We need a small suction cup for vacuum grippers, size 10 in our range, so it should seal on a circle of nominally 10 mm. Customers pick small pressed and moulded parts with it, often with a film of oil on them, indoors at 0 to 60 °C. It's a wearing part that gets bought by the bag, so it has to be cheap. Plan on 100,000 a year. We're a components maker with rubber and plastics presses, turning, milling, stamping, a toolroom and assembly benches, plus the usual outside suppliers for compounds, castings, springs and finishing.

It has to fit the nipples we already sell. Below a flat shoulder they have a 4 mm stem, 2 mm long, then a 6 mm head with a chamfered edge that ends 4 mm from the shoulder. A 2 mm air bore runs right through. Operators change cups by hand at the machine, without tools or glue, and the cup must not stay behind on the part when it is torn off under full vacuum.

At 0.6 bar below atmosphere we rate it at 4 N pull-off on a flat face, and 0.2 kg payload on a level face with a safety factor of two. It should settle on a face that's up to 5 degrees out of square in any direction, take up 1 mm of height error, and seal on domes down to 15 mm radius. Clear spots on the parts are often only 13 mm across, and the lip has to stay inside that even when pressed flat. Keep it within 9 mm below the nipple's shoulder, and leave less than 0.1 cm³ of air to draw out below that shoulder, so that picks stay quick.

---

**What 0.6 bar can give on a 10 mm circle**

1. *Area.* The vacuum is 0.06 N/mm². A 10.2 mm contact ring encloses 81.7 mm², so the most it can hold is 81.7 × 0.06 = 4.9 N. The rating of 4 N needs 66.7 mm², a ring of 9.2 mm. The lip may therefore creep inward by only 1 mm on the diameter before the rating is lost. This decides the shape of the skirt.

2. *Load cases.* The payload weighs 0.2 × 9.81 = 1.96 N, half the pull-off. The rated pull on the cup and its joint is thus 4 N, when the part is torn off. Pushing the cup on to its nipple stretches it far more than work does.

**One piece of rubber, or something more**

3. *Flat cup or bellows.* A bellows would take up tilt and height error easily. But one fold 3 mm high and 8 mm in mean diameter adds π/4 × 8² × 3 = 151 mm³, over the whole air allowance of 100 mm³. It would also bring a 7.5 mm cup to 10.5 mm, against the limit of 9 mm. I choose a flat cup with a waisted neck.

4. *Holding on to the nipple.* A bonded metal bush would hold firmly, but it adds a turned piece and a bonding step to a cheap wearing part. The nipple already has an undercut behind its head, so the rubber can snap over it. The product is one moulding with nothing to assemble.

5. *Compound.* Oil rules out natural rubber, which swells in it, and counts against common silicone, which also tears more easily when stretched over the head. Black NBR stands oil and the 0 to 60 °C range. I set 60 Shore A, because the skirt's stiffness keeps the lip from being drawn in.

**A lip that stays out under vacuum**

6. *Hollow.* The underside is a smooth cone, 1.3 mm deep, from the 10.2 mm contact edge to a flat middle 3 mm across, with a 0.5 mm blend between them. The back of the skirt rises at 41 degrees. This leaves about 1.5 mm of rubber at the root, measured square to the cone. With a 6 mm flat middle the root would be about 1.0 mm. Bending stiffness goes with the cube, so that skirt would have only about a third of the stiffness there, and the lip would slide inward more easily.

7. *Domes.* The cone lies at 20 degrees to the lip plane. A 15 mm dome has the same slope at the contact edge, so it seals right at the lip. Its crown rises 15 − √(15² − 5.1²) = 0.9 mm into the hollow and stays 0.4 mm clear of the middle. A 13 mm dome still seals, on a ring of 13 × sin 20° × 2, about 8.9 mm.

8. *Rim.* The edge is blunt, 0.35 mm high, and widens from 10.2 mm at the contact edge to 10.7 mm at the rim. The mould can then part at the rim, clear of the sealing edge.

**A neck that gives 5 degrees**

9. The waist is 6.2 mm across, between the collar's underside, which slopes at 25 degrees, and the skirt. Carrying the 8.4 mm collar straight down would make the bending section (8.4/6.2)⁴, about 3.4 times as stiff. Five degrees means a height difference of 10.2 × sin 5° = 0.9 mm across the lip. I estimate 0.6 N·mm per degree, so 3 N·mm, or about 0.6 N at the edge of the lip; this is still to be tested. Both corners of the waist have a 0.3 mm radius, because a sharp groove would start a tear. A faint ring, 0.05 mm proud, runs round the foot of the neck.

10. Between waist and throat there are π/4 × (6.2² − 2²) = 27 mm², so 4 N gives 0.15 MPa. Between waist and collar the thinnest place is the 1.0 mm from the groove to the chamber's lower corner, a conical section of about 18 mm²: 0.22 MPa, low for this rubber.

**A socket that seals without a clamp**

11. *Ledge.* The entry bore is 3.9 mm for the 4 mm stem. The ledge is 2.25 mm thick and has to fit the 2 mm between shoulder and head, so it is squeezed by 11% and seals on both faces. A ledge of exactly 2 mm would seal on its faces only by chance.

12. *Chamber.* It is 5.8 mm across, so it grips the 6 mm head, and its floor lies 4 mm below the top face, where the nipple ends. The 8.4 mm collar leaves a wall of 1.3 mm round it. Radii of 0.25 mm at the ledge's root and 0.5 mm at the floor guard against tearing.

13. *Pull.* The flat underside of the ledge runs from 3.9 to 5.3 mm, 10 mm², so 4 N presses on it with 0.4 MPa. The head has to stretch the bore by 6/3.9, or 54%, to get in or out. I estimate about 12 N for that, three times the rated pull; to be tested.

14. *Air way.* The throat is 2 mm, as wide as the nipple's bore, so the cup adds no narrower place.

**Moulding an undercut at 100,000 a year**

15. Injection needs runners, which waste compound on so small a piece, and a gate that leaves a mark. Compression moulding needs neither. With 64 nests, for example, the year takes about 1,560 cycles; at ten minutes each that is 260 hours on one press.

16. The mould has three plates, which part at the collar's sharp top edge and at the rim. No seam runs down the side or across the sealing cone. One pin forms socket and throat; the bore stretches 49% to come off its 5.8 mm head. The skirt must fold through the waist of the middle plate. Its section is about 26 mm² and the gap round the pin is 27 mm², so whether it passes isn't shown: 4% is too little to trust to an estimate. A mould with one nest must prove it before the full mould is cut; if the skirt jams or tears, its section or the waist must change.

**Making**

- Cut the cavity about 2% oversize for shrinkage.
- Let the pin's pilot enter a bore in the lower cone, so that no skin can close the throat.
- Load a weighed preform, press and cure.
- Draw the warm cup out of the middle plate on the pin, then stretch it off.
- Tumble it cold to break off the flash, then wash it.
- Look through each cup against a light for a clear throat and a whole lip.

**Fitting and changing**

1. Check the lip and the throat.
2. Wet the nipple's head with water. The bore's mouth has a 0.2 mm radius as a lead-in.
3. Hold the cup by its collar and push with a slight twist until the top face meets the shoulder.
4. Set the pick height to press the lip by 1 mm at most, or by less than 0.4 mm on a 15 mm dome, so that its crown doesn't cover the throat.
5. To change the cup, pull it off by the collar. There are no cables, and the vacuum hose stays on the nipple's side.

**Check against the brief**

- Pull-off 4 N at 0.6 bar: to be tested. I expect the lip to draw in to about 9.3 mm, which gives 4.1 N, so there is practically no reserve. At 55 Shore A, which the usual tolerance of ±5 allows, I estimate 3.9 N: missed. A harder compound or a stiffer skirt must bring the softest batch up to 4 N before release, and each batch's hardness must be checked.
- Payload 0.2 kg with a factor of two: depends on that test; 4/1.96 = 2.0.
- Tilt of 5 degrees: to be tested.
- Height error of 1 mm: met by shape on a flat, square face, 1.3 mm; missed on a 15 mm dome, whose crown reaches the middle after 0.4 mm. Pressed beyond 1.3 mm, a flat part lies on the middle and can cover the throat. There are no ribs to prevent this, as the underside is kept smooth for sealing. For the dome, the hollow must become about 2 mm deep before release, which is 0.9 + 1 = 1.9 mm and a small gap to keep the throat open; the air then comes to 75 + 7 + 13 = 95 mm³, still under 100. The skirt must be worked out afresh so that the lip is not drawn in further, and it must be checked that it passes the waist of the middle plate. The model doesn't have these changes yet: it still shows the 1.3 mm hollow and its present skirt.
- Domes of 15 mm radius: met by shape; the grip on them is to be tested.
- Clear spot of 13 mm: the free rim is 10.7 mm. Pressed flat I estimate 11.4 mm, to be tested.
- Height of 9 mm: met, 7.5 mm.
- Air under 0.1 cm³: met. Hollow 49, throat 7 and nipple bore 13 mm³ make about 0.07 cm³.
- Fit on the nipple without tools or glue: met by shape; push-on and pull-off forces to be tested.
- Oil and 0 to 60 °C: met by the compound, as common NBR stands mineral oil and about −20 to 100 °C. Warm rubber is softer, so the pull-off must also be tested at 60 °C.
- Low cost: not costed; one piece, one moulding step and tumbling. Mould, compound and labour are still to be priced.

design.py (build123d, millimetres) builds the pieces and their assembly, and ends with product, the parts list, where each made piece names the folder of its shop programs. Its other words: bodies: what moves as one, the first standing still; lifted: off the floor for this move; order: each copy with the way it comes from, and how far; show: about six seconds of the product at work; part_of: the larger machine; limbs: a latch, tab or flap that bends as part of its piece; yearly: how many are made in a year; spec: the ratings, loads, sizes and flows of such a product; tools: tool points with their payload.

FILE: design.py
"""Flat vacuum suction cup, size 10: one moulding of black NBR, 60 Shore A, that is pushed on to a nipple sold apart."""
import math

from build123d import *


# Collar and neck
HEIGHT = 7.5
COLLAR_D = 8.4
COLLAR_H = 4.25  # from the top face to the corner of the shoulder, before rounding
COLLAR_EDGE_R = 1
SHOULDER_ANGLE = 25  # underside of the collar
NECK_D = 6.2
NECK_R = 0.3
BEAD_D = 6.6  # faint ring where the neck meets the skirt
BEAD_H = 0.05
BEAD_R = 0.3

# Skirt
SKIRT_ANGLE = 41  # its back, to the lip plane
RIM_D = 10.7  # the mould parts here, clear of the sealing face
LIP_T = 0.35  # height of the blunt edge
CONTACT_D = 10.2  # sealing edge under the rim, nominal size 10

# Suction hollow and throat: 0.056 cm3, and 0.07 with the spigot's bore; the cone seals on a workpiece of 13 mm radius
STROKE = 1.3  # depth of the hollow
CEILING_D = 3  # flat middle that ends the stroke; the thick root round it keeps the lip from being drawn in
CEILING_R = 0.5  # blend into the sealing cone
THROAT_D = 2  # air way, as wide as the bore of nipple and tube

# Push-on spigot of the M5 or G1/8 cup nipple that the socket mates with
STEM_D = 4
STEM_L = 2  # from shoulder to head
HEAD_D = 6
SPIGOT_L = 4  # from shoulder to tip

# Socket: it grips the head and seals on both faces of the ledge; the bore stretches 49% off the mould's pin
BORE_D = STEM_D - 0.1
MOUTH_R = 0.2  # lead-in for the nipple's head
LEDGE_T = STEM_L + 0.25  # squeezed 11% between head and shoulder
CHAMBER_D = HEAD_D - 0.2  # press fit on the head
CHAMBER_R = 0.5  # corner of the chamber's floor
LEDGE_R = 0.25  # root of the ledge, against tearing

# Ratings
PULL_OFF = 4  # N: the vacuum on the contact ring, which this load draws in to 9.3 mm
VACUUM = 0.6  # bar below the atmosphere
PAYLOAD = 0.2  # kg on a level face: half the rated pull-off
NECK_TILT = 5  # degrees each way


def rise(outer_d, inner_d, angle):
    """Height of a cone between two diameters."""
    return (outer_d - inner_d) / 2 * math.tan(math.radians(angle))


SHOULDER_Z = HEIGHT - COLLAR_H
NECK_TOP_Z = SHOULDER_Z - rise(COLLAR_D, NECK_D, SHOULDER_ANGLE)
NECK_FOOT_Z = LIP_T + rise(RIM_D, NECK_D, SKIRT_ANGLE)
BEAD_Z = LIP_T + rise(RIM_D, BEAD_D, SKIRT_ANGLE)
WAIST_Z = (NECK_FOOT_Z + NECK_TOP_Z) / 2
LEDGE_Z = HEIGHT - LEDGE_T
FLOOR_Z = HEIGHT - SPIGOT_L


def ring(builder, d, z):
    """The round edge of diameter d at height z."""
    circles = builder.edges().filter_by(GeomType.CIRCLE)
    return min(circles, key=lambda edge: math.hypot(edge.radius - d / 2, edge.arc_center.Z - z))


def make_cup():
    with BuildPart() as cup:
        # Lip, skirt, neck and collar
        with BuildSketch(Plane.XZ):
            Polygon(
                (0, 0),
                (CONTACT_D / 2, 0),
                (RIM_D / 2, LIP_T),
                (NECK_D / 2, NECK_FOOT_Z),
                (NECK_D / 2, NECK_TOP_Z),
                (COLLAR_D / 2, SHOULDER_Z),
                (COLLAR_D / 2, HEIGHT),
                (0, HEIGHT),
                align=None,
            )
        revolve(axis=Axis.Z)
        fillet(ring(cup, COLLAR_D, SHOULDER_Z), COLLAR_EDGE_R)
        fillet([ring(cup, NECK_D, NECK_FOOT_Z), ring(cup, NECK_D, NECK_TOP_Z)], NECK_R)

        # Ring at the foot of the neck
        with BuildSketch(Plane.XZ):
            with Locations(Location((BEAD_D / 2, BEAD_Z), -SKIRT_ANGLE)):
                with Locations((0, BEAD_H - BEAD_R)):
                    Circle(BEAD_R)
        revolve(axis=Axis.Z)

        # Suction hollow
        Cone(CONTACT_D / 2, CEILING_D / 2, STROKE, align=(Align.CENTER, Align.CENTER, Align.MIN), mode=Mode.SUBTRACT)
        fillet(ring(cup, CEILING_D, STROKE), CEILING_R)

        # Entry bore and throat
        with Locations((0, 0, HEIGHT)):
            CounterBoreHole(THROAT_D / 2, BORE_D / 2, LEDGE_T)
        fillet(ring(cup, BORE_D, HEIGHT), MOUTH_R)

        # Retaining chamber
        with BuildSketch(Plane.XY.offset(FLOOR_Z)):
            Circle(CHAMBER_D / 2)
        extrude(amount=LEDGE_Z - FLOOR_Z, mode=Mode.SUBTRACT)
        fillet(ring(cup, CHAMBER_D, FLOOR_Z), CHAMBER_R)
        fillet(ring(cup, CHAMBER_D, LEDGE_Z), LEDGE_R)
    return cup.part


if __name__ == "__main__":
    cup = make_cup()
    assembly = Compound(children=[
        Location((0, 0, 0)) * cup,  # Cup-1
    ])

# The cup has no drive: its neck bends, so that the lip meets a skewed face all round, and springs back by itself.
# The neck bends in any direction; two limbs at right angles, one the skirt and one the collar
COLLAR_ZONE = [[-RIM_D, -RIM_D, NECK_TOP_Z], [RIM_D, RIM_D, HEIGHT + 1]]
SKIRT_ZONE = [[-RIM_D, -RIM_D, -1], [RIM_D, RIM_D, NECK_FOOT_Z]]

product = {
    "name": "Flat vacuum suction cup, 10 mm, NBR",
    "yearly": 100000,
    "part_of": "vacuum gripper",
    "pieces": {"Cup": {"folder": "cup", "material": "rubber NBR", "finish": "black rubber"}},
    "bodies": {"cup": ["Cup-1"]},
    "limbs": [
        {"name": "Cup-neck tilt", "of": "Cup-1", "box": SKIRT_ZONE, "at": [0, 0, WAIST_Z], "axis": [1, 0, 0], "range": [-NECK_TILT, NECK_TILT], "lifted": True},
        {"name": "Cup-neck lean", "of": "Cup-1", "box": COLLAR_ZONE, "at": [0, 0, WAIST_Z], "axis": [0, 1, 0], "range": [-NECK_TILT, NECK_TILT]},
    ],
    "tools": [{"on": "Cup-1", "at": [0, 0, 0], "payload_kg": PAYLOAD}],
    "order": [{"put": ["Cup-1"]}],
    "show": [
        {"move": {"Cup-neck lean": NECK_TILT}, "seconds": 0.8},
        {"move": {"Cup-neck lean": -NECK_TILT}, "seconds": 1.4},
        {"move": {"Cup-neck lean": 0}, "seconds": 0.8},
        {"move": {"Cup-neck tilt": NECK_TILT}, "seconds": 0.8},
        {"move": {"Cup-neck tilt": -NECK_TILT}, "seconds": 1.4},
        {"move": {"Cup-neck tilt": 0}, "seconds": 0.8},
    ],
    "spec": {
        "size": [RIM_D, RIM_D, HEIGHT],
        "grams": 0.31,
        # The nipple's head pulls all round the ledge
        "loads": [{"on": "Cup-1", "newtons": PULL_OFF, "way": [0, 0, 1], "at": [0, 0, LEDGE_Z]}],
        "flows": [{"of": "air", "bar": -VACUUM, "in": [0, 0, STROKE / 2], "out": [0, 0, HEIGHT - LEDGE_T / 2], "bore": THROAT_D}],
    },
}
